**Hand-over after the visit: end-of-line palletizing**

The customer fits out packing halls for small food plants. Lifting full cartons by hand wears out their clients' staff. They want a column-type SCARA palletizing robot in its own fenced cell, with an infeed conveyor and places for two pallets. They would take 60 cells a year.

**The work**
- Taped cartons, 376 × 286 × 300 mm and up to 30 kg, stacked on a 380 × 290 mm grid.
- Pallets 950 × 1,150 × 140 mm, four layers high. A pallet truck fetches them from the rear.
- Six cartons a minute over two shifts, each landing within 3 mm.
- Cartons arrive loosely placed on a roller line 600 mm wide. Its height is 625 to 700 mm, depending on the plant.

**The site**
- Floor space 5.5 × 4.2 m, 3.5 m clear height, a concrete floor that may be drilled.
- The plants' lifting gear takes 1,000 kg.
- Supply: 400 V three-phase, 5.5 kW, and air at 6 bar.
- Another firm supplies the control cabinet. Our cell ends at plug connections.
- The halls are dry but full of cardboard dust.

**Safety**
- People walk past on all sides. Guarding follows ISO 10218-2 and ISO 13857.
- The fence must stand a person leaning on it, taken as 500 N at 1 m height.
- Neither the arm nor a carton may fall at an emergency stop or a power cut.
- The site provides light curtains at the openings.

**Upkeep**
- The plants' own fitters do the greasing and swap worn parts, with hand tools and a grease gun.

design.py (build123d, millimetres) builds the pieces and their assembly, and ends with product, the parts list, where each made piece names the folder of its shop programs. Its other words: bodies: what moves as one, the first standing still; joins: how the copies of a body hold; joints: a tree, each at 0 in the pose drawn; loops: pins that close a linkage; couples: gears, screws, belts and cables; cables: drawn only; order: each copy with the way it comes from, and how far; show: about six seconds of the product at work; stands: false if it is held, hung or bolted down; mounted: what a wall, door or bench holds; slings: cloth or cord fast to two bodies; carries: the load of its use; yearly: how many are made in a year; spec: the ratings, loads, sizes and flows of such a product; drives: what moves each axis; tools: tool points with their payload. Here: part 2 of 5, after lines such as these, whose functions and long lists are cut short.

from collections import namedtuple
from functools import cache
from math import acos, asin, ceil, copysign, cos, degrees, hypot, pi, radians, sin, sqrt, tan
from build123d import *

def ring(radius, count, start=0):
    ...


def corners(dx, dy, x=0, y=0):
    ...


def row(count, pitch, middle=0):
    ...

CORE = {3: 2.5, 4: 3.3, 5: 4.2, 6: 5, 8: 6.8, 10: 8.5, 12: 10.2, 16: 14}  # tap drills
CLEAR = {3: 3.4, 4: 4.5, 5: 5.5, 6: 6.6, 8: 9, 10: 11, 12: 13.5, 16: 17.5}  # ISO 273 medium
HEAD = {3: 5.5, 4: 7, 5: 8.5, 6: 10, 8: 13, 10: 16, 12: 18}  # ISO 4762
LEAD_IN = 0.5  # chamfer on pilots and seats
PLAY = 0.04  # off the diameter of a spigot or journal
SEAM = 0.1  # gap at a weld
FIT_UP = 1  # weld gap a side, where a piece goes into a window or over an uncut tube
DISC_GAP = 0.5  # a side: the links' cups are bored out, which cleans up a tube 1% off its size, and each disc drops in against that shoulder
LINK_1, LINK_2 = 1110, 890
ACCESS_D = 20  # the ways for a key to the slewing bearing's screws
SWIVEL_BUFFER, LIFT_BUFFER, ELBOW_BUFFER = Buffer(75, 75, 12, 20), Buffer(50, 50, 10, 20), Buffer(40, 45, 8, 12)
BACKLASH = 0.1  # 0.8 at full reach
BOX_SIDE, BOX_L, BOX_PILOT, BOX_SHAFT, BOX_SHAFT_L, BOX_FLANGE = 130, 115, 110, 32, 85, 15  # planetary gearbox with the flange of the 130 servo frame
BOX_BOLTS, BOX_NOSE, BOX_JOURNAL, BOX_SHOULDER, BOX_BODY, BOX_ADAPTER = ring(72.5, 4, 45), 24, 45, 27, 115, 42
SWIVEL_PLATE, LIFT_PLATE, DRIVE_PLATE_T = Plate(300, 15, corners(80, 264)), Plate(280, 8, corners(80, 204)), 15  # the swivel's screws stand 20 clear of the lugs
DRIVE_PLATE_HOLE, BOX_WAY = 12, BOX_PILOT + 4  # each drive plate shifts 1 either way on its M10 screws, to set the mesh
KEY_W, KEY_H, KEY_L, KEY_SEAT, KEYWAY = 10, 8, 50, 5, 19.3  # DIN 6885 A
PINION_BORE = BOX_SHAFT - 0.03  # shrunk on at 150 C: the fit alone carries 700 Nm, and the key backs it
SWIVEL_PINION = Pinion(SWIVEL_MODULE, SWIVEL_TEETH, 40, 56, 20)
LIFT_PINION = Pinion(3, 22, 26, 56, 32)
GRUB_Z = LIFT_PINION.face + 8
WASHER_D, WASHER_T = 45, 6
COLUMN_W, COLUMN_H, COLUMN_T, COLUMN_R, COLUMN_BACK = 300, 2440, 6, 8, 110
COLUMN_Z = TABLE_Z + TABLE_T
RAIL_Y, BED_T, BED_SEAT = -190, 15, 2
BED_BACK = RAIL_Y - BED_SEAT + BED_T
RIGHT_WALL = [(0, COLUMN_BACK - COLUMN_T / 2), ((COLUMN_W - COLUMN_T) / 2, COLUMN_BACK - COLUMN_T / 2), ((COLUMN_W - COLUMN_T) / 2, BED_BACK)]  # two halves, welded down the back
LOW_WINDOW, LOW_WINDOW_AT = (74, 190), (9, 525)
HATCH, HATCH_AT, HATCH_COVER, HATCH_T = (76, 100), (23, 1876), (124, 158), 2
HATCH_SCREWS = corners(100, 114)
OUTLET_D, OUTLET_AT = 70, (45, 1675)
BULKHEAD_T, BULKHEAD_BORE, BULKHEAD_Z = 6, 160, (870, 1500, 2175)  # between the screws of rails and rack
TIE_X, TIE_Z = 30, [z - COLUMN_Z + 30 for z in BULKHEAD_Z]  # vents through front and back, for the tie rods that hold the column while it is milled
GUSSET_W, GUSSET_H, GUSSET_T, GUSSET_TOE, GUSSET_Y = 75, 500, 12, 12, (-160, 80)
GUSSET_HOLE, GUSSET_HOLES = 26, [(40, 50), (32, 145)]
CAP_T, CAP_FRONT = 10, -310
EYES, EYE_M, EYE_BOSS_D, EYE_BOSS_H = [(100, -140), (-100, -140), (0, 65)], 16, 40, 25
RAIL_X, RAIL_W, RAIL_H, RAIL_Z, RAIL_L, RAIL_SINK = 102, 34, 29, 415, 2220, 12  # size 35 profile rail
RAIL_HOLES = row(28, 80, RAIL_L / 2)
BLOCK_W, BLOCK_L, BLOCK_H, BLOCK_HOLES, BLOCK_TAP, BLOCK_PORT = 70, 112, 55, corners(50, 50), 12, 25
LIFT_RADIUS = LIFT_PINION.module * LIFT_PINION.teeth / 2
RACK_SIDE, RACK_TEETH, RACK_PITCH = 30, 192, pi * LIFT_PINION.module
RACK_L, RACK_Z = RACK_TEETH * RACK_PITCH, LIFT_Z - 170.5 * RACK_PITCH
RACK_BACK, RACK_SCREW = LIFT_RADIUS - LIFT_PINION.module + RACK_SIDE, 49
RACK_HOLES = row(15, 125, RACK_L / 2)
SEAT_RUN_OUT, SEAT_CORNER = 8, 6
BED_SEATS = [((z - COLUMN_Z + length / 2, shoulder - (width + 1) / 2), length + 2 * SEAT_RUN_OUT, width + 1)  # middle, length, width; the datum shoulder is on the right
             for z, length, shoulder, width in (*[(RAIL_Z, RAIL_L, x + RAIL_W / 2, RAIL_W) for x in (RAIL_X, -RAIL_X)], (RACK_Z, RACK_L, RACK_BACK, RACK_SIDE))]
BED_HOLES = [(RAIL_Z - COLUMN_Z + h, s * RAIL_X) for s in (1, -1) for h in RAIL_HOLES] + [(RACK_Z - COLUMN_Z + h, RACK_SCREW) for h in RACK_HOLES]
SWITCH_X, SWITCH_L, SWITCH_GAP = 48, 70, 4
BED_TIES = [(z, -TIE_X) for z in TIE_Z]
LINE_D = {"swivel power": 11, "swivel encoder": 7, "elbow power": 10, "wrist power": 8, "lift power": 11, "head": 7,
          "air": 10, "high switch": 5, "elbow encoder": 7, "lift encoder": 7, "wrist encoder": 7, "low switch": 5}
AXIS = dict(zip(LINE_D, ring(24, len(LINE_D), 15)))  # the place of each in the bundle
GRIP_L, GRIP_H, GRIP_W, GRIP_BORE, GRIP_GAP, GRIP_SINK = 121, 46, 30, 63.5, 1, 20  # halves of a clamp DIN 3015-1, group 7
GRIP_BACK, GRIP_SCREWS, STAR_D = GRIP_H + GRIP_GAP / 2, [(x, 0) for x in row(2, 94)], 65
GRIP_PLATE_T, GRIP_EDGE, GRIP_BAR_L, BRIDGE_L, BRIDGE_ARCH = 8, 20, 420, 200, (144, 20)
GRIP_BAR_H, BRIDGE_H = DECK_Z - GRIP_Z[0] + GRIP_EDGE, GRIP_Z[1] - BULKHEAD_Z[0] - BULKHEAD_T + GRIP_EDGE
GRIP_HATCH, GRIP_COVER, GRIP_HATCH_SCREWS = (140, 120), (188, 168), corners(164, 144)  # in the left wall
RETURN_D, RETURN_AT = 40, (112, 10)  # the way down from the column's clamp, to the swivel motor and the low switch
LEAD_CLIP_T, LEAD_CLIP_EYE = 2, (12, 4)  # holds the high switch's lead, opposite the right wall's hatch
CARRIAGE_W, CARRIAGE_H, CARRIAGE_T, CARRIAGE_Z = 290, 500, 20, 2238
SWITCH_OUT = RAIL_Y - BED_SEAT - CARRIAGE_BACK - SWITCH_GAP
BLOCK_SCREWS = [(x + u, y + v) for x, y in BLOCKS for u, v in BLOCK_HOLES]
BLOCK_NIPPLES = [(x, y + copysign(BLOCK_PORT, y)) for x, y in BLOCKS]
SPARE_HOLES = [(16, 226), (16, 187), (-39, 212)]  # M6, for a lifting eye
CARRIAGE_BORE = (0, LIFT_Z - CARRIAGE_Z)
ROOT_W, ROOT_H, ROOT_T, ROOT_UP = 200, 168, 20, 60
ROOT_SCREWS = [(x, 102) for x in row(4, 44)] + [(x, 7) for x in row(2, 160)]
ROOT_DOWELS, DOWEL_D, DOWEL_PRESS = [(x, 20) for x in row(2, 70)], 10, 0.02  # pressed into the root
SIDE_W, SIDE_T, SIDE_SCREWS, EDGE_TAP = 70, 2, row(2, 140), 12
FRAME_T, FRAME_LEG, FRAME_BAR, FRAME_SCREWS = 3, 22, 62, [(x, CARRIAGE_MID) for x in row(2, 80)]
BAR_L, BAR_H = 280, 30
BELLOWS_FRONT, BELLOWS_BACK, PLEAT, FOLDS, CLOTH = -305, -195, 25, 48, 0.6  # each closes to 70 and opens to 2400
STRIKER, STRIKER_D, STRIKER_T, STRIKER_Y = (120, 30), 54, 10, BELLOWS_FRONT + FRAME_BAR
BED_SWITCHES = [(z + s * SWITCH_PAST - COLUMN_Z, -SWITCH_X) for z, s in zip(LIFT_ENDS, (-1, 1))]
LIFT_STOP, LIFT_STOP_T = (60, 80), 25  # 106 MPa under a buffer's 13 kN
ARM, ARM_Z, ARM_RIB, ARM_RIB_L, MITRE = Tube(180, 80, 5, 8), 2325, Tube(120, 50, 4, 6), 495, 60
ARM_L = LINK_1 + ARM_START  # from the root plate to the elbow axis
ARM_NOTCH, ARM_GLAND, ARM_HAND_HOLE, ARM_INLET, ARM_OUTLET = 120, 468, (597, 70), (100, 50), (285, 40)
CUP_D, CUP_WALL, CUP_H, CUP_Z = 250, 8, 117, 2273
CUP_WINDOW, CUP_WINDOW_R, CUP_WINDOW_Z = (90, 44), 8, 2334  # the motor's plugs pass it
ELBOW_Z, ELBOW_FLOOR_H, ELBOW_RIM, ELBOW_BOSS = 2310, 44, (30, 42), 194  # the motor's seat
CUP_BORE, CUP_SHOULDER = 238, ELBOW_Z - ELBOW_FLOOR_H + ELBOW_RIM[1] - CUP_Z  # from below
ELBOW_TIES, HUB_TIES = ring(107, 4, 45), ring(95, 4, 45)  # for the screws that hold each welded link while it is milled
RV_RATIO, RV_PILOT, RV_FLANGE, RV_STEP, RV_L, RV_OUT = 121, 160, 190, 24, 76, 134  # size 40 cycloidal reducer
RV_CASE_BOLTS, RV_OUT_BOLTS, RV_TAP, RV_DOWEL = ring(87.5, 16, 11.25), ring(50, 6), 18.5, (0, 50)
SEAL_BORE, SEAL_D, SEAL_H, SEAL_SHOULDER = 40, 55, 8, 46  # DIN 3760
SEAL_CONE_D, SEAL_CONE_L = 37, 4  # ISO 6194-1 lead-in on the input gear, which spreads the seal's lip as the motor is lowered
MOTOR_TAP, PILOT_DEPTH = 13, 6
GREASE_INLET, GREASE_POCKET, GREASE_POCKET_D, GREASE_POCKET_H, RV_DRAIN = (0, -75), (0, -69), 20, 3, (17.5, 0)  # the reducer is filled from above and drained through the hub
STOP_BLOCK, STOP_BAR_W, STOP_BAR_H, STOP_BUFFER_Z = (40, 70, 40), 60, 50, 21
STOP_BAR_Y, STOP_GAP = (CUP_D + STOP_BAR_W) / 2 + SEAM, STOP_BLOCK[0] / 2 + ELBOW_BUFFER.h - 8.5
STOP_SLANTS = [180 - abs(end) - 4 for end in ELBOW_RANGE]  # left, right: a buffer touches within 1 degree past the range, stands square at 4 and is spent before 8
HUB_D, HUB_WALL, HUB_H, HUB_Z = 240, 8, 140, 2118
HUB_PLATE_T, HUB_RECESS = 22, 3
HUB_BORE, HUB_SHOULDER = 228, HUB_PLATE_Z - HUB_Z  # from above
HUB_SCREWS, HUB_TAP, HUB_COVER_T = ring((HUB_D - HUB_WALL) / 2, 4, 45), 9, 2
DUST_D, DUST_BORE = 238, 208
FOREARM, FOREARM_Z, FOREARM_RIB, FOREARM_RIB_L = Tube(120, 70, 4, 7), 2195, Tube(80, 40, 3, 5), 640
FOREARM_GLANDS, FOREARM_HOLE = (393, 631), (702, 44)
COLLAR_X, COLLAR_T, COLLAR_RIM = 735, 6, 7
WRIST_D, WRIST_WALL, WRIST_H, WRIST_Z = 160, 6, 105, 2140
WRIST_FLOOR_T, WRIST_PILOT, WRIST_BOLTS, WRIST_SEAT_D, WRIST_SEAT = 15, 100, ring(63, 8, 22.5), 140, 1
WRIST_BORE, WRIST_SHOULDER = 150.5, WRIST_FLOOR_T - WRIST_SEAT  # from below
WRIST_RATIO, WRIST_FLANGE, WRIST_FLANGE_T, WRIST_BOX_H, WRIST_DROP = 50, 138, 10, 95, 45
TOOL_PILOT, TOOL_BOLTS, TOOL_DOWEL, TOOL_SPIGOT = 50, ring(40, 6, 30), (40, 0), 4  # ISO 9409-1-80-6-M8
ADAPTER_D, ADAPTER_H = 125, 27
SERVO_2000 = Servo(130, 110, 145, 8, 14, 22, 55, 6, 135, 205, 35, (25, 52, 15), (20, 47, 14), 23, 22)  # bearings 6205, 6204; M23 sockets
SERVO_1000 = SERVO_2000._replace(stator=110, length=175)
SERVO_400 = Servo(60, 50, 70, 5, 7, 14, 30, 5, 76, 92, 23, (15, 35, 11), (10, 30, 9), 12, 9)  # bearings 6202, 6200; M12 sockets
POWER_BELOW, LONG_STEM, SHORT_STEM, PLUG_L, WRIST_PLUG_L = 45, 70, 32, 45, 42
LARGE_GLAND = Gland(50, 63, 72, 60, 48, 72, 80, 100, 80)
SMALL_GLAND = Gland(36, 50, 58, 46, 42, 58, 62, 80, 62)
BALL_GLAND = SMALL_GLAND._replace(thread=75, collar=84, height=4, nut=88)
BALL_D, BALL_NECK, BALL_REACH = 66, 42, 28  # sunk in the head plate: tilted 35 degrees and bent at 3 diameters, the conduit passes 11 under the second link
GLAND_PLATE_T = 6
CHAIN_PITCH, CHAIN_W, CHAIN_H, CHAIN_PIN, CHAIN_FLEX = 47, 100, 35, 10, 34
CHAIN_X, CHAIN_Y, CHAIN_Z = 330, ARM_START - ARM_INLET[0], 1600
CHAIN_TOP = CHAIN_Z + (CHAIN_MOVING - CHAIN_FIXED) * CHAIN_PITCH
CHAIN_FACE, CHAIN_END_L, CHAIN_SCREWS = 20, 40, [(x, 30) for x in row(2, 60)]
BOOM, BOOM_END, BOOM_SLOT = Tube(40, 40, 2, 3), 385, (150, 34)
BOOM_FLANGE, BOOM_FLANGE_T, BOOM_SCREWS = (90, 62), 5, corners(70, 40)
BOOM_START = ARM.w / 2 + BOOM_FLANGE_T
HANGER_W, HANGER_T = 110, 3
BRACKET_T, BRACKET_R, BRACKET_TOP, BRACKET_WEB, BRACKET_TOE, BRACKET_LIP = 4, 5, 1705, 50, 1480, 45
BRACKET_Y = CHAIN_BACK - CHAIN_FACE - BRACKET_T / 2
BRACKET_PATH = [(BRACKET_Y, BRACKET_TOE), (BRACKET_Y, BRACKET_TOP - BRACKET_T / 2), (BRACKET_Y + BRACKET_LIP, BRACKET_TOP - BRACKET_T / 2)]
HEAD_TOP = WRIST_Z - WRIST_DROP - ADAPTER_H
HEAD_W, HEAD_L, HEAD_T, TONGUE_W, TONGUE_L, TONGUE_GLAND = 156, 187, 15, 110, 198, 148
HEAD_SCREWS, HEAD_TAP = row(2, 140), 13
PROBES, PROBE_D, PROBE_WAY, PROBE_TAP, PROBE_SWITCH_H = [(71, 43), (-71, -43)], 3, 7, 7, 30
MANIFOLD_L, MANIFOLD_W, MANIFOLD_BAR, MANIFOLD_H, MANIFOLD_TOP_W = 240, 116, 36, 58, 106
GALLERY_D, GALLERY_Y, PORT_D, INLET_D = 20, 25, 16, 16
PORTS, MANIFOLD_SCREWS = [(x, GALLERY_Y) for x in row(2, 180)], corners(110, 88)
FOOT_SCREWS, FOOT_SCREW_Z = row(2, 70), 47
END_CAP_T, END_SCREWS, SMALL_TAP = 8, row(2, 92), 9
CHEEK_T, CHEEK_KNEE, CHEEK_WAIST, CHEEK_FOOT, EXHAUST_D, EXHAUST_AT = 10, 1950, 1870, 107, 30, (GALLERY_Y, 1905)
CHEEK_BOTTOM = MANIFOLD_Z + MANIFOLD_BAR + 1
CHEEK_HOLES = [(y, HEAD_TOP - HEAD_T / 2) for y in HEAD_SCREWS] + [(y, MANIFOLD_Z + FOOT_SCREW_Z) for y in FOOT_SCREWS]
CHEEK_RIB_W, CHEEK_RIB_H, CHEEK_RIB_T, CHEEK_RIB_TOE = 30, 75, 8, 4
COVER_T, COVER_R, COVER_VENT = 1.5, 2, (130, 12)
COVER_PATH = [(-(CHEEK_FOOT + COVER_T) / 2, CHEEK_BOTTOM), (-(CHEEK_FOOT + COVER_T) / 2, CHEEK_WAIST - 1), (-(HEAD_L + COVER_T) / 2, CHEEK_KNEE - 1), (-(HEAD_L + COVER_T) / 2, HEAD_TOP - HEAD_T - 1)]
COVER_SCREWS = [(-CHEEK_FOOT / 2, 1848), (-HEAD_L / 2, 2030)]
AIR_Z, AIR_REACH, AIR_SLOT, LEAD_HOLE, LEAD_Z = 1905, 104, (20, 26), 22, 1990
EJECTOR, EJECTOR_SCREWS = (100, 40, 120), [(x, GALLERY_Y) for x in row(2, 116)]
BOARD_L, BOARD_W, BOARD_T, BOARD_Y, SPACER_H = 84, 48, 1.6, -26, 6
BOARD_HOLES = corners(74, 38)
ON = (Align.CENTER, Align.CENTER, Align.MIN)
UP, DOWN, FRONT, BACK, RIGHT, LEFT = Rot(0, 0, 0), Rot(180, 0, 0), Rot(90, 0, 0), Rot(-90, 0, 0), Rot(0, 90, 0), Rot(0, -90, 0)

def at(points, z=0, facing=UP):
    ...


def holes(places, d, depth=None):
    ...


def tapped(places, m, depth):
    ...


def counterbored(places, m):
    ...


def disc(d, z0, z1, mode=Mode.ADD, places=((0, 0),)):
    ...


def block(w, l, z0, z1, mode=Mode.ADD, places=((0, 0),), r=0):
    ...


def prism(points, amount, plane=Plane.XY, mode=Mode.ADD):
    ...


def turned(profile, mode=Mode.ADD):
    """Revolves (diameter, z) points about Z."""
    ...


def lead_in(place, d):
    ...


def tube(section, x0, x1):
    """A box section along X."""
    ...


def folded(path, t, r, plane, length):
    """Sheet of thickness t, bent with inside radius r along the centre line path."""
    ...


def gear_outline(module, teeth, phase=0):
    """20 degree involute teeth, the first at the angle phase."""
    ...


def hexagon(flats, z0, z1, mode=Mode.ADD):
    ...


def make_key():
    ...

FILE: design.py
def make_right_wall():
    wall = Plane.YZ.offset(COLUMN_W / 2).shift_origin((COLUMN_W / 2, 0, -COLUMN_Z))
    with BuildPart() as p:
        folded(RIGHT_WALL, COLUMN_T, COLUMN_R, Plane.XY, COLUMN_H)
        with BuildSketch(wall):
            with Locations(LOW_WINDOW_AT):
                RectangleRounded(*LOW_WINDOW, 6)
            with Locations(HATCH_AT):
                RectangleRounded(*HATCH, 6)
                with Locations(*HATCH_SCREWS):
                    Circle(5 / 2)
            with Locations(OUTLET_AT):
                Circle(OUTLET_D / 2)
        extrude(amount=-COLUMN_T, mode=Mode.SUBTRACT)
        holes([Pos(TIE_X, COLUMN_BACK, z) * BACK for z in TIE_Z], CLEAR[8], COLUMN_T)
    return p.part


def make_rail_bed():
    """The column's front wall, lying on its back."""
    with BuildPart() as p:
        block(COLUMN_H, COLUMN_W, 0, BED_T, places=[(COLUMN_H / 2, 0)])
        for middle, length, width in BED_SEATS:
            block(length, width, BED_T - BED_SEAT, BED_T, Mode.SUBTRACT, [middle], r=SEAT_CORNER)
        holes(at(BED_HOLES), 8)
        holes(at(BED_SWITCHES), 12)
        holes(at(BED_TIES), CLEAR[8])
    return p.part


@cache
def make_bulkhead():
    x, back, nip = COLUMN_W / 2 - COLUMN_T - SEAM, COLUMN_BACK - COLUMN_T - SEAM, 15
    with BuildPart() as p:
        prism([(-x, BED_BACK), (x, BED_BACK), (x, back - nip), (x - nip, back), (nip - x, back), (-x, back - nip)], BULKHEAD_T)
        holes(at([(0, 0)]), BULKHEAD_BORE)
        holes(at([RETURN_AT]), RETURN_D)
    return p.part


@cache
def make_gusset():
    with BuildPart() as p:
        prism([(0, 0), (GUSSET_W, 0), (GUSSET_W, GUSSET_TOE), (GUSSET_TOE, GUSSET_H), (0, GUSSET_H)], GUSSET_T)
        holes(at(GUSSET_HOLES), GUSSET_HOLE)
    return p.part


def make_column_cap():
    with BuildPart() as p:
        block(COLUMN_W, COLUMN_BACK - CAP_FRONT, 0, CAP_T, places=[(0, (COLUMN_BACK + CAP_FRONT) / 2)], r=4)
        holes(at(FRAME_SCREWS), 5)
        holes(at(EYES), ACCESS_D)
    return p.part


@cache
def make_lifting_boss():
    with BuildPart() as p:
        disc(EYE_BOSS_D, 0, EYE_BOSS_H)
        holes(at([(0, 0)]), EYE_M)
    return p.part


@cache
def make_lift_stop():
    with BuildPart() as p:
        block(*LIFT_STOP, 0, LIFT_STOP_T, places=[(0, RAIL_Y - BED_SEAT - LIFT_STOP[1] / 2)])
        holes(at([(0, STRIKER_Y)]), LIFT_BUFFER.m)
    return p.part


def make_chain_bracket():
    x0, tab, web, tip = COLUMN_W / 2, BOOM_END - HANGER_W, BRACKET_TOP - BRACKET_WEB, CHAIN_Z + 18
    face = Plane.XZ.offset(-BRACKET_Y - BRACKET_T)
    with BuildPart() as p:
        folded(BRACKET_PATH, BRACKET_T, BRACKET_R, Plane.YZ.offset(x0), BOOM_END - x0)
        prism([(x0 + 15, BRACKET_TOE), (BOOM_END, BRACKET_TOE), (BOOM_END, tip), (tab, tip), (tab, web), (x0 + 60, web)], 2 * BRACKET_T, face, Mode.SUBTRACT)
        holes([Pos(CHAIN_X + x, BRACKET_Y, CHAIN_Z + z) * FRONT for x, z in CHAIN_SCREWS], CLEAR[5])
    return p.part


def hatch_cover(size, screws):
    with BuildPart() as p:
        block(*size, 0, HATCH_T, r=4)
        holes(at(screws), CLEAR[5])
    return p.part


def make_service_cover():
    return hatch_cover(HATCH_COVER, HATCH_SCREWS)


def make_clamp_cover():
    return hatch_cover(GRIP_COVER, GRIP_HATCH_SCREWS)


def rail_section(play=0):
    w, h = RAIL_W / 2 + play, RAIL_H + play
    side = [(w, 0), (w, 8), (w - 4, 12), (w - 4, 17), (w, 21), (w, h - 3), (w - 3, h)]
    return side + [(-y, z) for y, z in side[::-1]]


@cache
def make_rail():
    with BuildPart() as p:
        prism(rail_section(), RAIL_L, Plane.YZ)
        holes(at([(x, 0) for x in RAIL_HOLES]), CLEAR[8])
        holes(at([(x, 0) for x in RAIL_HOLES], RAIL_H), 14, RAIL_SINK)
    return p.part


@cache
def make_guide_block():
    with BuildPart() as p:
        block(BLOCK_L - 32, BLOCK_W, 7.5, BLOCK_H)
        block(BLOCK_L, BLOCK_W - 2, 7.5, BLOCK_H - 2)  # ball returns and wipers
        prism(rail_section(PLAY / 2), 2 * BLOCK_L, Plane.YZ.offset(-BLOCK_L), Mode.SUBTRACT)
        holes(at(BLOCK_HOLES, BLOCK_H), 8, BLOCK_TAP)
        holes(at([(x, 0) for x in row(2, 2 * BLOCK_PORT)], BLOCK_H), 4, BLOCK_TAP)  # grease ports
    return p.part


def make_rack():
    m, slope = LIFT_PINION.module, tan(radians(20))
    half = RACK_PITCH / 4 + BACKLASH / 4
    gap = [(-half - m * slope, -m), (-half + 1.25 * m * slope, 1.25 * m), (half - 1.25 * m * slope, 1.25 * m), (half + m * slope, -m)]
    teeth = [(k * RACK_PITCH + x, LIFT_RADIUS + y) for k in range(RACK_TEETH + 1) for x, y in gap][2:-2]
    with BuildPart() as p:
        prism([(0, teeth[0][1]), *teeth, (RACK_L, teeth[0][1]), (RACK_L, RACK_BACK), (0, RACK_BACK)], RACK_SIDE)
        holes(at([(x, RACK_SCREW) for x in RACK_HOLES]), CLEAR[8])
        holes(at([(x, RACK_SCREW) for x in RACK_HOLES], RACK_SIDE), 14, 8)
    return p.part


@cache
def make_overtravel_switch():
    with BuildPart() as p:
        disc(12, -SWITCH_L, 0)
        hexagon(17, -SWITCH_OUT, 4 - SWITCH_OUT)
    return p.part


# ---------------------------------------------------------------- drives: each unit's output points to -Z, from its mounting face
def scalloped(side, z0, z1, bolts, relief):
    """A square case with its corners relieved for the screws."""
    with BuildSketch(Plane.XY.offset(z0)) as outline:
        RectangleRounded(side, side, side / 5)
        for x, y in bolts:
            with Locations(Pos(1.5 * x, 1.5 * y) * Rot(0, 0, 45 if x * y > 0 else -45)):
                SlotCenterToCenter(hypot(x, y), relief, mode=Mode.SUBTRACT)
    extrude(outline.sketch, z1 - z0)


def servo_bolts(s):
    return ring(s.pcd / 2, 4, 45)


def servo_sockets(s):
    """Power, encoder."""
    return [Pos(s.frame / 2, s.side, s.length - POWER_BELOW) * RIGHT, Pos(s.frame / 2, -s.side, s.length + s.cap / 2) * RIGHT]


def stator_d(s):
    return 0.82 * s.frame


@cache
def make_servo_housing(s):
    with BuildPart() as p:
        block(s.frame, s.frame, 0, s.flange, r=s.frame / 12)
        disc(s.pilot - PLAY, -3, 0)
        scalloped(s.frame, s.flange, s.length, servo_bolts(s), HEAD[s.screw] + 4)
        with Locations(servo_sockets(s)[0]):
            Cylinder(s.socket / 2, 12, align=ON)
        disc(s.front[0] + 2, -3, s.length, Mode.SUBTRACT)
        disc(s.front[1], 2, s.front[2] + 2, Mode.SUBTRACT)
        disc(stator_d(s), s.front[2] + 2, s.stator, Mode.SUBTRACT)
        disc(s.rear[1], s.stator, s.stator + s.rear[2], Mode.SUBTRACT)
        if s.length - s.stator > 50:
            disc(stator_d(s), s.stator + s.rear[2] + 2, s.length - 4, Mode.SUBTRACT)  # room of the brake
        holes(at(servo_bolts(s)), CLEAR[s.screw])
    return p.part


@cache
def make_servo_stator(s):
    d, bore, z0, z1 = stator_d(s), s.frame / 2 + 1, s.front[2] + 5, s.stator - 3
    head = s.frame / 10
    with BuildPart() as p:
        turned([(bore + 4, z0), (d - 8, z0), (d - 8, z0 + head), (d, z0 + head), (d, z1 - head), (d - 8, z1 - head), (d - 8, z1), (bore + 4, z1),
                (bore + 4, z1 - head), (bore, z1 - head), (bore, z0 + head), (bore + 4, z0 + head)])
    return p.part


def keyed(s, z0, z1, mode=Mode.ADD, play=0):
    block(s.shaft / 2 + 2.5 + play, s.key + play, z0, z1, mode, [((s.shaft / 2 + 2.5 + play) / 2, 0)])


@cache
def make_servo_rotor(s):
    shoulder, magnets = s.front[2] + 2, s.frame / 10 + 3
    with BuildPart() as p:
        turned([(0, -s.shaft_l), (s.shaft - PLAY, -s.shaft_l), (s.shaft - PLAY, -4), (s.front[0] - PLAY, -4), (s.front[0] - PLAY, shoulder + 0.05), (s.front[0] + 6, shoulder + 0.05),
                (s.front[0] + 6, shoulder + magnets), (s.frame / 2, shoulder + magnets), (s.frame / 2, s.stator - magnets), (s.rear[0] + 6, s.stator - magnets),
                (s.rear[0] + 6, s.stator - 0.05), (s.rear[0] - PLAY, s.stator - 0.05), (s.rear[0] - PLAY, s.length + 6), (s.frame / 3, s.length + 6), (s.frame / 3, s.length + 8), (0, s.length + 8)])
        keyed(s, 2 - s.shaft_l, -12)
        holes([Pos(0, 0, -s.shaft_l) * DOWN], s.key, 16)  # tapped centre
    return p.part


@cache
def make_servo_brake(s):
    z = s.stator + s.rear[2] + 2
    with BuildPart() as p:
        turned([(s.rear[0] + 8, z), (100, z), (100, z + 30), (84, z + 30), (84, z + 38), (100, z + 38), (100, z + 44), (s.rear[0] + 0.2, z + 44), (s.rear[0] + 0.2, z + 30), (s.rear[0] + 8, z + 30)])
    return p.part


@cache
def make_servo_encoder(s):
    """The rear cap, with the encoder's board over the code disc."""
    d, top = 0.72 * s.frame if s.frame > 100 else s.frame - 4, s.length + s.cap
    with BuildPart() as p:
        turned([(0, s.length), (d, s.length), (d, top - 4), (d - 8, top), (0, top)])
        block(s.frame / 2, s.socket + 7, s.length, top - 3, places=[(s.frame / 4, -s.side)], r=3)
        with Locations(servo_sockets(s)[1]):
            Cylinder(s.socket / 2, 12, align=ON)
        disc(d - 6, s.length, s.length + 10, Mode.SUBTRACT)
        disc(d - 10, s.length + 11.6, top - 3, Mode.SUBTRACT)
        disc(6, s.length, top - 3, Mode.SUBTRACT)
    return p.part


@cache
def make_plug(stem):
    with BuildPart() as p:
        disc(28, 0, 18)
        disc(22, 18, stem)
        with Locations(Pos(0, 0, stem) * RIGHT):
            with Locations((0, 0, -13)):
                Cylinder(12, PLUG_L + 13, align=ON)
        disc(23, 0, 13, Mode.SUBTRACT)
    return p.part


@cache
def make_wrist_plug():
    with BuildPart() as p:
        turned([(SERVO_400.socket, 2), (16, 2), (16, 16), (14, 16), (14, WRIST_PLUG_L - 8), (10, WRIST_PLUG_L), (0, WRIST_PLUG_L), (0, 12), (SERVO_400.socket, 12)])
    return p.part


def drive_plate(plate):
    """It carries a gearbox, and lifts out with it and its pinion."""
    with BuildPart() as p:
        block(BOX_SIDE, plate.length, 0, DRIVE_PLATE_T, r=plate.r)
        holes(at([(0, 0)]), BOX_PILOT)
        lead_in(Pos(0, 0, DRIVE_PLATE_T), BOX_PILOT)
        counterbored(at(BOX_BOLTS, 0, DOWN), 8)
        holes(at(plate.screws), DRIVE_PLATE_HOLE)
    return p.part


def make_swivel_plate():
    return drive_plate(SWIVEL_PLATE)


def make_drive_plate():
    return drive_plate(LIFT_PLATE)


@cache
def make_gearbox_housing():
    s = SERVO_2000
    with BuildPart() as p:
        block(BOX_SIDE, BOX_SIDE, 0, BOX_FLANGE, r=8)
        disc(BOX_PILOT - PLAY, -BOX_NOSE, 0)  # holds the front bearing, close behind the pinion
        disc(BOX_BODY, BOX_FLANGE, BOX_L - BOX_ADAPTER)
        block(s.frame, s.frame, BOX_L - BOX_ADAPTER, BOX_L, r=10)
        turned([(0, -BOX_NOSE), (BOX_JOURNAL, -BOX_NOSE), (BOX_JOURNAL, 18), (96, 18), (96, 56), (44, 56), (44, 60), (56, 60), (56, 70), (44, 70), (44, BOX_L - PILOT_DEPTH), (s.pilot, BOX_L - PILOT_DEPTH), (s.pilot, BOX_L), (0, BOX_L)], Mode.SUBTRACT)
        holes(at(BOX_BOLTS, BOX_FLANGE), 8, BOX_FLANGE)
        holes(at(servo_bolts(s), BOX_L), 8, BOX_ADAPTER)
    return p.part


@cache
def make_gearbox_output():
    """Shaft and carrier; the planets are drawn without teeth."""
    with BuildPart() as p:
        turned([(0, -BOX_SHAFT_L), (BOX_SHAFT - 2, -BOX_SHAFT_L), (BOX_SHAFT, 1 - BOX_SHAFT_L), (BOX_SHAFT, -BOX_SHOULDER), (BOX_JOURNAL - PLAY, -BOX_SHOULDER),
                (BOX_JOURNAL - PLAY, 18.05), (90, 18.05), (90, 30), (0, 30)])
        disc(39, 30, 55.9, places=ring(28, 3))
        add(make_key(), mode=Mode.SUBTRACT)
        holes(at([(0, 0)], -BOX_SHAFT_L, DOWN), 10, 22)
    return p.part


def coupling(s, z1, depth):
    """Cuts the bore that takes a motor's keyed shaft, down from z1."""
    disc(s.shaft, z1 - depth, z1, Mode.SUBTRACT)
    keyed(s, z1 - depth, z1, Mode.SUBTRACT, PLAY)


@cache
def make_gearbox_sun():
    """Sun and input hub; its bearing is drawn as a collar."""
    d = 44 - PLAY
    with BuildPart() as p:
        turned([(0, 30.1), (16, 30.1), (16, 56.1), (d, 56.1), (d, 60.05), (d + 12, 60.05), (d + 12, 69.95), (d, 69.95), (d, BOX_L - 8), (0, BOX_L - 8)])
        coupling(SERVO_2000, BOX_L - 8, 48)
    return p.part


def pinion(g):
    with BuildPart() as p:
        extrude(gear_outline(g.module, g.teeth), g.face, dir=(0, 0, 1))
        disc(g.hub_d, g.face, g.face + g.hub_l)
        holes(at([(0, 0)]), PINION_BORE)
        lead_in(Pos(0, 0, g.face + g.hub_l), PINION_BORE)
        block(KEYWAY, KEY_W, 0, g.face + g.hub_l, Mode.SUBTRACT, [(KEYWAY / 2, 0)])
        if g is LIFT_PINION:
            holes([Pos(g.hub_d / 2, 0, GRUB_Z) * RIGHT], 6, g.hub_d / 2)
    return p.part


def make_swivel_pinion():
    return pinion(SWIVEL_PINION)


def make_lift_pinion():
    return pinion(LIFT_PINION)


def make_pinion_washer():
    with BuildPart() as p:
        disc(WASHER_D, 0, WASHER_T)
        holes(at([(0, 0)]), CLEAR[10])
    return p.part


def make_reducer_case():
    with BuildPart() as p:
        d = RV_PILOT - PLAY
        turned([(RV_OUT, 0), (d - 2, 0), (d, -1), (d, -8), (d - 4.6, -8), (d - 4.6, -11.8), (d, -11.8), (d, -RV_STEP), (RV_FLANGE, -RV_STEP), (RV_FLANGE, -2 * RV_STEP), (d, -2 * RV_STEP), (d, 6 - RV_L),
                (RV_OUT, 6 - RV_L), (RV_OUT, -52), (RV_OUT + 14, -52), (RV_OUT + 14, -20), (RV_OUT, -20)])
        holes(at(RV_CASE_BOLTS), CLEAR[8])
    return p.part


def make_reducer_output():
    """The carrier with its two cycloid discs, drawn without lobes."""
    d = RV_OUT - PLAY
    with BuildPart() as p:
        turned([(0, -RV_L), (d - 1, -RV_L), (d, 0.5 - RV_L), (d, -51.95), (d + 12, -51.95), (d + 12, -37), (d - 20, -37), (d - 20, -35), (d + 12, -35), (d + 12, -20.05), (d, -20.05), (d, -2),
                (SEAL_BORE + 2, -2), (SEAL_BORE + 2, -41), (26, -41), (26, -60), (0, -60)])
        holes(at(RV_OUT_BOLTS, -RV_L, DOWN), 12, 23)
        holes(at([RV_DOWEL, RV_DRAIN], -RV_L, DOWN), 8, 10)
        holes(at([RV_DRAIN], -RV_L, DOWN), 5, RV_L / 2)
    return p.part


def make_reducer_input():
    with BuildPart() as p:
        turned([(0, -59.9), (26 - PLAY, -59.9), (26 - PLAY, -40), (SEAL_CONE_D, -40), (SEAL_BORE, SEAL_CONE_L - 40), (SEAL_BORE, 11), (SEAL_BORE - 2, 12), (0, 12)])
        coupling(SERVO_1000, 12, 47)
        holes([Pos(0, 0, -60) * DOWN], CLEAR[6])
        holes([Pos(0, 0, -60) * DOWN], 11, 7)
    return p.part


def make_reducer_o_ring():
    """Drawn with its full round section, not squeezed in its groove."""
    with BuildPart() as p:
        Torus(RV_PILOT / 2 - 1.2, 1.5)
    return p.part


def make_wrist_gearbox():
    s = SERVO_400
    with BuildPart() as p:
        turned([(0, -35), (112, -35), (112, -WRIST_FLANGE_T), (WRIST_FLANGE, -WRIST_FLANGE_T), (WRIST_FLANGE, 0), (WRIST_PILOT - PLAY, 0), (WRIST_PILOT - PLAY, 16), (92, 20), (92, 70), (0, 70)])
        block(s.frame + 2, s.frame + 2, 70, WRIST_BOX_H, r=5)
        turned([(0, -35), (100, -35), (100, -24), (106, -21), (100, -18), (100, -8), (76, -8), (76, 58), (26, 58), (26, 61), (36, 61), (36, 68), (26, 68), (26, WRIST_BOX_H - 4), (s.pilot, WRIST_BOX_H - 4), (s.pilot, WRIST_BOX_H), (0, WRIST_BOX_H)], Mode.SUBTRACT)
        holes(at(WRIST_BOLTS), CLEAR[5])
        holes(at(servo_bolts(s), WRIST_BOX_H), 5, 12)
    return p.part


def make_wrist_output():
    """Tool flange, crossed-roller race and planet carrier."""
    d = 100 - PLAY
    with BuildPart() as p:
        turned([(0, 6 - WRIST_DROP), (TOOL_PILOT, 6 - WRIST_DROP), (TOOL_PILOT, -WRIST_DROP), (d, -WRIST_DROP), (d, -24), (d + 6, -21), (d, -18), (d, -8.1), (70, -8.1), (70, 36), (0, 36)])
        disc(31, 36, 56, places=ring(22, 3))
        holes(at(TOOL_BOLTS, -WRIST_DROP, DOWN), 8, 17)
        holes(at([TOOL_DOWEL], -WRIST_DROP, DOWN), 8, 10)
    return p.part


def make_wrist_sun():
    d = 26 - PLAY
    with BuildPart() as p:
        turned([(0, 36.1), (12, 36.1), (12, 58), (d, 58), (d, 61.05), (d + 10, 61.05), (d + 10, 67.95), (d, 67.95), (d, WRIST_BOX_H - 6), (0, WRIST_BOX_H - 6)])
        coupling(SERVO_400, WRIST_BOX_H - 6, 25)
    return p.part


# ---------------------------------------------------------------- carriage
CARRIAGE_EDGES = [Pos(x, s * CARRIAGE_H / 2, CARRIAGE_T / 2) * way for x, _ in FRAME_SCREWS for s, way in ((1, BACK), (-1, FRONT))]
CARRIAGE_SIDES = [Pos(s * CARRIAGE_W / 2, y, CARRIAGE_T / 2) * way for s, way in ((1, RIGHT), (-1, LEFT)) for y in SIDE_SCREWS]
CARRIAGE_DRIVE_SCREWS = [(y, x + CARRIAGE_BORE[1]) for x, y in LIFT_PLATE.screws]


def make_carriage_plate():
    with BuildPart() as p:
        block(CARRIAGE_W, CARRIAGE_H, 0, CARRIAGE_T)
        holes(at([CARRIAGE_BORE]), BOX_WAY)
        counterbored(at(BLOCK_SCREWS, CARRIAGE_T), 8)
        holes(at(CARRIAGE_DRIVE_SCREWS), 10)
        counterbored(at(ROOT_SCREWS, 0, DOWN), 12)
        holes(at(ROOT_DOWELS), DOWEL_D)
        holes(at(SPARE_HOLES + BLOCK_NIPPLES), 6)
        tapped(CARRIAGE_EDGES + CARRIAGE_SIDES, 5, EDGE_TAP)
    return p.part


@cache
def make_side_cover():
    with BuildPart() as p:
        block(SIDE_W, CARRIAGE_H - 4, 0, SIDE_T, places=[(SIDE_W / 2 - CARRIAGE_T / 2, 0)], r=3)
        holes(at([(0, y) for y in SIDE_SCREWS]), CLEAR[5])
    return p.part


@cache
def make_bellows_frame():
    x, inner, bar = COLUMN_W / 2, COLUMN_W / 2 - FRAME_LEG, BELLOWS_FRONT + FRAME_BAR
    with BuildPart() as p:
        prism([(-x, BELLOWS_BACK), (-x, BELLOWS_FRONT), (x, BELLOWS_FRONT), (x, BELLOWS_BACK), (inner, BELLOWS_BACK), (inner, bar), (-inner, bar), (-inner, BELLOWS_BACK)], FRAME_T)
        holes(at(FRAME_SCREWS), CLEAR[5])
    return p.part


def make_bellows_bar():
    with BuildPart() as p:
        block(BAR_L, CARRIAGE_T, 0, BAR_H)
        holes(at([(x, 0) for x, _ in FRAME_SCREWS]), CLEAR[5])
    return p.part


@cache
def make_striker():
    """It gives a lift buffer its whole face, and trips the overtravel switch."""
    with BuildPart() as p:
        block(*STRIKER, 0, STRIKER_T, places=[(0, STRIKER_Y - STRIKER[1] / 2)], r=4)
        disc(STRIKER_D, 0, STRIKER_T, places=[(0, STRIKER_Y)])
        holes(at(FRAME_SCREWS), CLEAR[5])
    return p.part


def make_bellows(height):
    """Pleated cloth round three sides, with a flat hem at each end."""
    step = (height - 2 * CLOTH) / FOLDS / 2
    depth, rise = sqrt(PLEAT ** 2 - step ** 2), CLOTH * min(PLEAT / step, 3)
    crest = [(depth * (1 - k % 2), CLOTH + k * step) for k in range(2 * FOLDS + 1)]
    pleats = [(0, 0), (depth + rise, 0), *[(d + rise, z) for d, z in crest], (depth + rise, height), (0, height), (0, height - CLOTH), *crest[::-1], (0, CLOTH)]
    x = COLUMN_W / 2
    rim = lambda d, z: [(d - x, BELLOWS_BACK, z), (d - x, BELLOWS_FRONT + d, z), (x - d, BELLOWS_FRONT + d, z), (x - d, BELLOWS_BACK, z)]
    rims = [rim(*point) for point in pleats]
    faces = [Face(Wire.make_polygon([a[k], a[k + 1], b[k + 1], b[k]])) for a, b in zip(rims, rims[1:] + rims[:1]) for k in range(3)]
    faces += [Face(Wire.make_polygon([r[k] for r in rims])) for k in (0, 3)]
    with BuildPart() as p:
        add(Solid(Shell(faces)).fix())
    return p.part


# ---------------------------------------------------------------- links: along +X, away from the column
def cope_end(section, d):
    """How far from a cup's axis a tube's side walls end."""
    return sqrt((d / 2 + SEAM) ** 2 - (section.w / 2) ** 2)


def mitre(section, x):
    run = section.h / 2 * tan(radians(MITRE))
    prism([(x + run, section.h / 2), (x - run, -section.h / 2), (x + 2 * run, -section.h / 2), (x + 2 * run, section.h / 2)], 2 * section.w, Plane.XZ.offset(-section.w), Mode.SUBTRACT)


def gland_screws(g, x=0):
    return corners(g.screws, g.screws, x)

def make_arm_root():
    with BuildPart() as p:
        block(ROOT_W, ROOT_H, 0, ROOT_T, places=[(0, ROOT_UP)], r=8)
        holes(at(ROOT_SCREWS), 12)
        holes(at(ROOT_DOWELS), DOWEL_D - DOWEL_PRESS)
    return p.part


ARM_TAPS = gland_screws(LARGE_GLAND, ARM_GLAND)


def make_arm_tube():
    top = ARM.h / 2
    with BuildPart() as p:
        tube(ARM, 0, ARM_L - cope_end(ARM, CUP_D))
        holes(at([(ARM_L, 0)]), CUP_D + 2 * SEAM)
        for x, d in ((0, ARM_NOTCH), (ARM_GLAND, LARGE_GLAND.hole), ARM_HAND_HOLE):
            holes(at([(x, 0)], top), d, ARM.wall)
        holes(at(ARM_TAPS, top), 4, ARM.wall)
        holes(at(ARM_TAPS, -top, DOWN), CLEAR[4], ARM.wall)  # drains in the lower wall, which also hold it for milling
        holes([Pos(ARM_INLET[0], ARM.w / 2) * BACK], ARM_INLET[1], ARM.wall)
        holes([Pos(ARM_INLET[0] + x, ARM.w / 2, z) * BACK for x, z in BOOM_SCREWS], 5, ARM.wall)
        holes([Pos(ARM_OUTLET[0], -ARM.w / 2) * FRONT], ARM_OUTLET[1], ARM.wall)  # for the lift motor's cables
    return p.part


def make_arm_stiffener():
    with BuildPart() as p:
        tube(ARM_RIB, 0, ARM_RIB_L + ARM_RIB.h)
        mitre(ARM_RIB, ARM_RIB_L)
    return p.part


def make_elbow_cup():
    with BuildPart() as p:
        disc(CUP_D, 0, CUP_H)
        holes(at([(0, 0)]), CUP_D - 2 * CUP_WALL)
        holes([DOWN], CUP_BORE, CUP_SHOULDER)
        with BuildSketch(Plane.XZ):
            with Locations((0, CUP_WINDOW_Z - CUP_Z)):
                RectangleRounded(*CUP_WINDOW, CUP_WINDOW_R)
        extrude(amount=-CUP_D, mode=Mode.SUBTRACT)
    return p.part


ELBOW_FLOOR_D = CUP_BORE - 2 * DISC_GAP
ELBOW_FLOOR_OUTSIDE = [(ELBOW_BOSS, 0), (ELBOW_BOSS, ELBOW_RIM[0]), (ELBOW_FLOOR_D, ELBOW_RIM[0]), (ELBOW_FLOOR_D, ELBOW_RIM[1]), (ELBOW_BOSS, ELBOW_RIM[1]), (ELBOW_BOSS, ELBOW_FLOOR_H)]
PILOT_TOP, SEAL_TOP, O_RING_LEAD = RV_STEP + 0.5, RV_STEP + SEAL_H + 1, 2
ELBOW_FLOOR_BELOW = [(RV_PILOT + 2 * O_RING_LEAD * tan(radians(30)), 0), (RV_PILOT, O_RING_LEAD), (RV_PILOT, PILOT_TOP), (SEAL_D + 2 * LEAD_IN, PILOT_TOP), (SEAL_D, PILOT_TOP + LEAD_IN), (SEAL_D, SEAL_TOP), (SEAL_SHOULDER, SEAL_TOP)]
ELBOW_FLOOR_ABOVE = [(SERVO_1000.pilot + 1, ELBOW_FLOOR_H), (SERVO_1000.pilot, ELBOW_FLOOR_H - LEAD_IN), (SERVO_1000.pilot, ELBOW_FLOOR_H - PILOT_DEPTH), (SEAL_SHOULDER, ELBOW_FLOOR_H - PILOT_DEPTH)]


def make_elbow_floor():
    with BuildPart() as p:
        turned(ELBOW_FLOOR_OUTSIDE + ELBOW_FLOOR_ABOVE + ELBOW_FLOOR_BELOW[::-1])
        tapped(at(RV_CASE_BOLTS, 0, DOWN), 8, RV_TAP)
        tapped(at(servo_bolts(SERVO_1000), ELBOW_FLOOR_H), 8, MOTOR_TAP)
        disc(GREASE_POCKET_D, PILOT_TOP, PILOT_TOP + GREASE_POCKET_H, Mode.SUBTRACT, [GREASE_POCKET])
        holes(at([GREASE_INLET], ELBOW_FLOOR_H), CORE[6])
        holes(at([GREASE_INLET], ELBOW_FLOOR_H), 6, 8)
        holes(at(ELBOW_TIES), CLEAR[6])
    return p.part


STOP_BAR_ENDS = [s * (STOP_BAR_Y * sin(radians(a)) - STOP_GAP) / cos(radians(a)) for s, a in zip((-1, 1), STOP_SLANTS)]
STOP_BAR_HOLES = [Pos(x, 0, STOP_BUFFER_Z) * Rot(0, 0, -s * a) * way for x, s, a, way in zip(STOP_BAR_ENDS, (-1, 1), STOP_SLANTS, (LEFT, RIGHT))]


def make_stop_bar():
    """It lies across the first link's underside against the cup."""
    left, right = ([(x + s * y * tan(radians(a)), y) for y in row(2, s * STOP_BAR_W)] for x, s, a in zip(STOP_BAR_ENDS, (-1, 1), STOP_SLANTS))
    with BuildPart() as p:
        prism(left + right, STOP_BAR_H)
        tapped(STOP_BAR_HOLES, ELBOW_BUFFER.m, ELBOW_BUFFER.stud + 2)
    return p.part


def make_stop_block():
    with BuildPart() as p:
        block(*STOP_BLOCK[:2], 0, STOP_BLOCK[2])
    return p.part


def make_hub():
    with BuildPart() as p:
        disc(HUB_D, 0, HUB_H)
        holes(at([(0, 0)]), HUB_D - 2 * HUB_WALL)
        holes(at([(0, 0)], HUB_H), HUB_BORE, HUB_H - HUB_SHOULDER)
        tapped(at(HUB_SCREWS, 0, DOWN), 4, HUB_TAP)
    return p.part


HUB_PLATE_D, HUB_PLATE_H = HUB_BORE - 2 * DISC_GAP, HUB_PLATE_T + HUB_RECESS


def make_hub_plate():
    with BuildPart() as p:
        disc(HUB_PLATE_D, 0, HUB_PLATE_H)
        holes(at([(0, 0)], HUB_PLATE_H), RV_OUT, HUB_RECESS)
        lead_in(Pos(0, 0, HUB_PLATE_H), RV_OUT)
        holes(at([(0, 0)]), SEAL_SHOULDER)
        holes(at(RV_OUT_BOLTS), CLEAR[12])
        holes(at(HUB_TIES), CLEAR[8])
        holes(at([RV_DOWEL]), 8)
    return p.part


def make_hub_cover():
    with BuildPart() as p:
        disc(HUB_D + 2, 0, HUB_COVER_T)
        holes(at(HUB_SCREWS), CLEAR[4])
    return p.part


def make_dust_ring():
    with BuildPart() as p:
        disc(DUST_D, 0, CUP_Z - HUB_Z - HUB_H)
        holes(at([(0, 0)]), DUST_BORE)
    return p.part


FOREARM_WINDOWS = [(FOREARM_GLANDS[0], LARGE_GLAND.hole), (FOREARM_GLANDS[1], SMALL_GLAND.hole), FOREARM_HOLE]
FOREARM_TAPS = gland_screws(LARGE_GLAND, FOREARM_GLANDS[0]) + gland_screws(SMALL_GLAND, FOREARM_GLANDS[1])


def make_forearm_tube():
    with BuildPart() as p:
        tube(FOREARM, cope_end(FOREARM, HUB_D), LINK_2 - cope_end(FOREARM, WRIST_D))
        holes(at([(0, 0)]), HUB_D + 2 * SEAM)
        holes(at([(LINK_2, 0)]), WRIST_D + 2 * SEAM)
        for x, d in FOREARM_WINDOWS:
            holes(at([(x, 0)], FOREARM.h / 2), d, FOREARM.wall)
        holes(at(FOREARM_TAPS, FOREARM.h / 2), 4, FOREARM.wall)
    return p.part


def make_forearm_stiffener():
    with BuildPart() as p:
        tube(FOREARM_RIB, cope_end(FOREARM_RIB, HUB_D), FOREARM_RIB_L + FOREARM_RIB.h)
        holes(at([(0, 0)]), HUB_D + 2 * SEAM)
        mitre(FOREARM_RIB, FOREARM_RIB_L)
    return p.part


def make_forearm_collar():
    """Open underneath, where the head's conduit passes."""
    with BuildPart() as p:
        block(FOREARM.w + 2 * COLLAR_RIM, FOREARM.h + 2 * COLLAR_RIM, 0, COLLAR_T, r=FOREARM.r + COLLAR_RIM)
        block(FOREARM.w + 2 * FIT_UP, FOREARM.h, 0, COLLAR_T, Mode.SUBTRACT, r=FOREARM.r)
        block(2 * FOREARM.w, 2 * (FOREARM.r + 1), 0, COLLAR_T, Mode.SUBTRACT, [(0, -FOREARM.h / 2)])
    return p.part


def make_wrist_cup():
    with BuildPart() as p:
        disc(WRIST_D, 0, WRIST_H)
        holes(at([(0, 0)]), WRIST_D - 2 * WRIST_WALL)
        holes([DOWN], WRIST_BORE, WRIST_SHOULDER)
    return p.part


WRIST_FLOOR_D = WRIST_BORE - 2 * DISC_GAP


def make_wrist_floor():
    with BuildPart() as p:
        disc(WRIST_FLOOR_D, 0, WRIST_FLOOR_T)
        holes(at([(0, 0)]), WRIST_PILOT)
        holes([DOWN], WRIST_SEAT_D, WRIST_SEAT)
        lead_in(Pos(0, 0, WRIST_SEAT) * DOWN, WRIST_PILOT)
        holes(at(WRIST_BOLTS), 5)
    return p.part


# ---------------------------------------------------------------- cable ways
def make_clamp_bar():
    """It hangs across the deck's opening."""
    with BuildPart() as p:
        block(GRIP_BAR_L, GRIP_BAR_H, 0, GRIP_PLATE_T, places=[(0, GRIP_BAR_H / 2 - GRIP_EDGE)])
        holes(at(GRIP_SCREWS), 6)
    return p.part


def make_clamp_bridge():
    """It stands on the lowest bulkhead, across its bore."""
    foot = GRIP_EDGE - BRIDGE_H
    with BuildPart() as p:
        prism([(-BRIDGE_L / 2, foot), (BRIDGE_L / 2, foot), (BRIDGE_L / 2, foot + BRIDGE_ARCH[1]), (GRIP_L / 2, GRIP_EDGE), (-GRIP_L / 2, GRIP_EDGE), (-BRIDGE_L / 2, foot + BRIDGE_ARCH[1])], GRIP_PLATE_T)
        block(BRIDGE_ARCH[0], 2 * BRIDGE_ARCH[1], 0, GRIP_PLATE_T, Mode.SUBTRACT, [(0, foot)], r=6)
        holes(at(GRIP_SCREWS), 6)
    return p.part


@cache
def make_clamp_half():
    with BuildPart() as p:
        block(GRIP_L, GRIP_W, GRIP_GAP / 2, GRIP_BACK, r=3)
        holes([FRONT], GRIP_BORE)
        holes(at(GRIP_SCREWS), CLEAR[6])
        holes(at(GRIP_SCREWS, GRIP_BACK), 11, GRIP_SINK)
    return p.part


@cache
def make_cable_star():
    """The clamp squeezes it round every line; the slits by which they go in are drawn shut."""
    with BuildPart() as p:
        disc(STAR_D, -GRIP_W / 2, GRIP_W / 2)
        for name, d in LINE_D.items():
            holes(at([AXIS[name]]), d)
    return p.part


def make_lead_clip():
    (x, z), width = LEAD_CLIP_EYE, 12
    with BuildPart() as p:
        block(x + 6, width, 0, LEAD_CLIP_T, places=[(x / 2 - 3, 0)])
        with Locations(Pos(x, 0, z) * FRONT):
            Cylinder(z, width)
        holes([Pos(x, 0, z) * FRONT], LINE_D["high switch"])
        holes(at([(0, 0)]), CLEAR[5])
    return p.part


def make_boom():
    """The square tube that leads the cables from the energy chain into the first link."""
    with BuildPart() as p:
        tube(BOOM, BOOM_START, BOOM_END)
        block(*BOOM_SLOT, -BOOM.h / 2, BOOM.wall - BOOM.h / 2, Mode.SUBTRACT, [(BOOM_END - 5 - BOOM_SLOT[0] / 2, 0)], r=6)
    return p.part


def make_boom_flange():
    with BuildPart() as p:
        block(*BOOM_FLANGE, 0, BOOM_FLANGE_T, r=4)
        block(BOOM.w - 2 * BOOM.wall, BOOM.h - 2 * BOOM.wall, 0, BOOM_FLANGE_T, Mode.SUBTRACT, r=1)
        holes(at(BOOM_SCREWS), CLEAR[5])
    return p.part


def make_hanger():
    top, bottom = ARM_Z + BOOM.h / 2 - 6 - CHAIN_TOP, 18
    with BuildPart() as p:
        block(HANGER_W, top - bottom, 0, HANGER_T, places=[(0, (top + bottom) / 2)], r=3)
        holes(at(CHAIN_SCREWS), CLEAR[5])
    return p.part


def chain_cheeks(x0, x1, z_pin, z_end):
    """A pair of side plates, round about a pin."""
    for start in (x0, -x1):
        with BuildSketch(Plane.YZ.offset(start)) as plate:
            with Locations((0, z_pin)):
                Circle(CHAIN_H / 2)
            with Locations((0, (z_pin + z_end) / 2)):
                Rectangle(CHAIN_H, abs(z_end - z_pin))
        extrude(plate.sketch, x1 - x0)


def chain_pins(z):
    with Locations(*[Pos(s * (CHAIN_W / 2 - 5), 0, z) * RIGHT for s in (1, -1)]):
        Cylinder(CHAIN_PIN / 2, 10)


def chain_eyes():
    holes([RIGHT], CHAIN_PIN + 0.2)


@cache
def make_chain_link():
    """Eyes at z = 0, pins one pitch below; its back stop is left off."""
    w, h = CHAIN_W / 2, CHAIN_H / 2
    with BuildPart() as p:
        chain_cheeks(w - 4.8, w, 0, 19 - CHAIN_PITCH)
        chain_cheeks(w - 10, w - 5, -CHAIN_PITCH, -19)
        block(6, CHAIN_H, 19 - CHAIN_PITCH, -19, places=[(w - 5, 0), (5 - w, 0)])
        block(CHAIN_W - 20.4, 4, 5.5 - CHAIN_PITCH, -5.5, places=[(0, h - 2), (0, 2 - h)])
        block(CHAIN_W - 18, 4, 5.5 - CHAIN_PITCH, -19, places=[(0, h - 2), (0, 2 - h)])
        chain_pins(-CHAIN_PITCH)
        chain_eyes()
    return p.part


def chain_end(x0, x1):
    chain_cheeks(x0, x1, 0, CHAIN_END_L)
    block(2 * x1, 7, 21, CHAIN_END_L, places=[(0, 3.5 - CHAIN_FACE)])
    block(2 * x1, 4, 21, CHAIN_END_L, places=[(0, CHAIN_H / 2 - 2)])
    holes([Pos(x, -CHAIN_FACE, z) * FRONT for x, z in CHAIN_SCREWS], 5, 7)


def make_chain_anchor():
    with BuildPart() as p:
        chain_end(CHAIN_W / 2 - 10, CHAIN_W / 2 - 5)
        chain_pins(0)
    return p.part


def make_chain_end():
    with BuildPart() as p:
        chain_end(CHAIN_W / 2 - 4.8, CHAIN_W / 2)
        chain_eyes()
    return p.part


@cache
def make_grommet(d, t):
    """Pushed into a wall from z = -t to 0; the tapered lip leads it in."""
    with BuildPart() as p:
        turned([(d - 5, 1), (d - 3, 2), (d + 6, 1.5), (d + 6, 0), (d, 0), (d, -t), (d + 2.5, -t), (d - 2, -t - 3), (d - 5, -t - 3)])
    return p.part


def make_window_trim():
    w, h = LOW_WINDOW
    with BuildPart() as p:
        block(w + 6, h + 6, -COLUMN_T - 1.5, 1.5, r=9)
        block(w + 8, h + 8, -COLUMN_T, 0, Mode.SUBTRACT)
        block(w, h, -COLUMN_T, 0, r=6)
        block(w - 3, h - 3, -COLUMN_T - 1.5, 1.5, Mode.SUBTRACT, r=4.5)
    return p.part


def gland_plate(g):
    with BuildPart() as p:
        block(g.plate, g.plate, 0, GLAND_PLATE_T, r=4)
        holes(at([(0, 0)]), g.thread + 0.5)
        holes(at(gland_screws(g)), CLEAR[4])
    return p.part


@cache
def make_large_gland_plate():
    return gland_plate(LARGE_GLAND)


def make_small_gland_plate():
    return gland_plate(SMALL_GLAND)


@cache
def make_gland(g, grip):
    with BuildPart() as p:
        turned([(g.conduit + 1, -grip - 7), (g.thread, -grip - 7), (g.thread, 0), (g.collar, 0), (g.collar, 7), (g.body, 10), (g.body, g.height - 3), (g.body - 4, g.height), (g.conduit + 1, g.height)])
    return p.part


def make_ball_gland():
    g = BALL_GLAND
    with BuildPart() as p:
        turned([(0, -HEAD_T - 7), (g.thread, -HEAD_T - 7), (g.thread, 0), (g.collar, 0), (g.collar, g.height), (0, g.height)])
        with Locations((0, 0, -HEAD_T / 2)):
            Sphere(BALL_D / 2 + 0.1, mode=Mode.SUBTRACT)
        turned([(0, 0), (BALL_D - 3, 0), (BALL_D + 3, g.height), (0, g.height)], Mode.SUBTRACT)  # room for the neck to tilt
    return p.part


def make_gland_ball():
    with BuildPart() as p:
        Sphere(BALL_D / 2)
        disc(BALL_NECK, 0, BALL_REACH)
        disc(BALL_D, -BALL_D, -0.3 * BALL_D, Mode.SUBTRACT)
        disc(BALL_D, BALL_REACH, BALL_D, Mode.SUBTRACT)
        holes([UP], BALL_GLAND.conduit + 1)
    return p.part


@cache
def make_gland_nut(g):
    with BuildPart() as p:
        prism(ring(g.nut / 2 + 1, 12), 6)
        holes(at([(0, 0)]), g.thread)
    return p.part


# ---------------------------------------------------------------- vacuum head
ADAPTER_SPIGOT = TOOL_PILOT - PLAY
ADAPTER_HALF = [(ADAPTER_SPIGOT - 1, -TOOL_SPIGOT), (ADAPTER_SPIGOT, LEAD_IN - TOOL_SPIGOT), (ADAPTER_SPIGOT, 0), (ADAPTER_D - 2, 0), (ADAPTER_D, 1)]


def make_tool_adapter():
    with BuildPart() as p:
        turned([(0, -TOOL_SPIGOT), *ADAPTER_HALF, *[(d, ADAPTER_H - z) for d, z in ADAPTER_HALF[::-1]], (0, ADAPTER_H + TOOL_SPIGOT)])
        holes(at(TOOL_BOLTS), CLEAR[8])
        holes(at([TOOL_DOWEL]), 8)
    return p.part


HEAD_EDGES = [Pos(s * HEAD_W / 2, y, HEAD_T / 2) * way for s, way in ((1, RIGHT), (-1, LEFT)) for y in HEAD_SCREWS]


def make_head_plate():
    with BuildPart() as p:
        block(HEAD_W, HEAD_L, 0, HEAD_T)
        block(TONGUE_W, TONGUE_L, 0, HEAD_T, places=[(0, -TONGUE_L / 2)], r=6)
        holes(at([(0, 0)]), TOOL_PILOT)
        lead_in(Pos(0, 0, HEAD_T), TOOL_PILOT)
        holes(at(TOOL_BOLTS), CLEAR[8])
        holes(at([TOOL_DOWEL]), 8)
        holes(at([(0, -TONGUE_GLAND)]), BALL_GLAND.thread + 0.5)
        tapped(HEAD_EDGES, 6, HEAD_TAP)
    return p.part


CHEEK_EDGES = [Pos(s * y, z, CHEEK_T / 2) * way for s, way in ((1, LEFT), (-1, RIGHT)) for y, z in COVER_SCREWS]


@cache
def make_cheek():
    side = [(CHEEK_FOOT / 2, CHEEK_BOTTOM), (CHEEK_FOOT / 2, CHEEK_WAIST), (HEAD_L / 2, CHEEK_KNEE), (HEAD_L / 2, HEAD_TOP)]
    with BuildPart() as p:
        prism(side + [(-y, z) for y, z in side[::-1]], CHEEK_T)
        holes(at([EXHAUST_AT]), EXHAUST_D)
        holes(at(CHEEK_HOLES), CLEAR[6])
        tapped(CHEEK_EDGES, 4, SMALL_TAP)
    return p.part


@cache
def make_cheek_rib():
    with BuildPart() as p:
        prism([(0, 0), (CHEEK_RIB_W, 0), (CHEEK_RIB_W, CHEEK_RIB_TOE), (CHEEK_RIB_TOE, CHEEK_RIB_H), (0, CHEEK_RIB_H)], CHEEK_RIB_T)
    return p.part


COVER_HOLES = [Pos(x, y - COVER_T, z) * FRONT for x in row(2, HEAD_W + CHEEK_T) for y, z in COVER_SCREWS]


def head_cover():
    folded(COVER_PATH, COVER_T, COVER_R, Plane.YZ.offset(-HEAD_W / 2 - CHEEK_T), HEAD_W + 2 * CHEEK_T)
    holes(COVER_HOLES, CLEAR[4], COVER_T)


def make_rear_cover():
    with BuildPart() as p:
        head_cover()
    return p.part


def make_front_cover():
    (y0, z0), (y1, z1) = COVER_PATH[1:3]
    slope = Plane((0, y0 + (y1 - y0) * (AIR_Z - z0) / (z1 - z0), AIR_Z), x_dir=(1, 0, 0), z_dir=(0, z0 - z1, y1 - y0))
    with BuildPart() as p:
        head_cover()
        holes([Pos(0, y1 - COVER_T, LEAD_Z) * FRONT], LEAD_HOLE, 2 * COVER_T)
        with BuildSketch(slope):
            SlotOverall(AIR_SLOT[1], AIR_SLOT[0], rotation=90)
        extrude(amount=COVER_T, both=True, mode=Mode.SUBTRACT)
        with BuildSketch(Plane.XZ.offset(-y0)):
            with Locations((0, COVER_SCREWS[0][1])):
                RectangleRounded(*COVER_VENT, 2)
        extrude(amount=COVER_T, both=True, mode=Mode.SUBTRACT)
    return p.part


MANIFOLD_SIDES = [Pos(s * HEAD_W / 2, y, FOOT_SCREW_Z) * way for s, way in ((1, RIGHT), (-1, LEFT)) for y in FOOT_SCREWS]
MANIFOLD_ENDS = [Pos(s * MANIFOLD_L / 2, y, MANIFOLD_BAR / 2) * way for s, way in ((1, RIGHT), (-1, LEFT)) for y in END_SCREWS]
BOARD_SCREWS = [(x, y + BOARD_Y) for x, y in BOARD_HOLES]


def make_manifold():
    with BuildPart() as p:
        block(MANIFOLD_L, MANIFOLD_W, 0, MANIFOLD_BAR)
        block(HEAD_W, MANIFOLD_TOP_W, MANIFOLD_BAR, MANIFOLD_H)
        holes([Pos(0, GALLERY_Y, MANIFOLD_BAR / 2) * RIGHT], GALLERY_D)
        holes(at([(0, GALLERY_Y)], MANIFOLD_H), INLET_D, MANIFOLD_H - MANIFOLD_BAR / 2)
        holes(at(PORTS, 0, DOWN), PORT_D, MANIFOLD_BAR / 2)
        tapped(at(MANIFOLD_SCREWS, 0, DOWN) + MANIFOLD_SIDES, 6, HEAD_TAP)
        tapped(at(EJECTOR_SCREWS, MANIFOLD_H) + MANIFOLD_ENDS, 4, SMALL_TAP)
        tapped(at(BOARD_SCREWS, MANIFOLD_H), 3, SMALL_TAP)
        holes(at(PROBES), CORE[5])
        holes(at(PROBES, 0, DOWN), PROBE_WAY, MANIFOLD_BAR)
        with Locations(*at(PROBES, MANIFOLD_BAR)):
            Cone(PROBE_WAY / 2, 0, PROBE_WAY / 2 * tan(radians(20)), align=ON, mode=Mode.SUBTRACT)  # the drill's point
        holes(at(PROBES, MANIFOLD_H), 5, PROBE_TAP)
    return p.part


def end_plate(t):
    with BuildPart() as p:
        block(MANIFOLD_W, MANIFOLD_BAR - 2, 0, t, r=3)
        holes(at([(y, 0) for y in END_SCREWS]), CLEAR[4])
    return p.part


@cache
def make_end_cap():
    return end_plate(END_CAP_T)
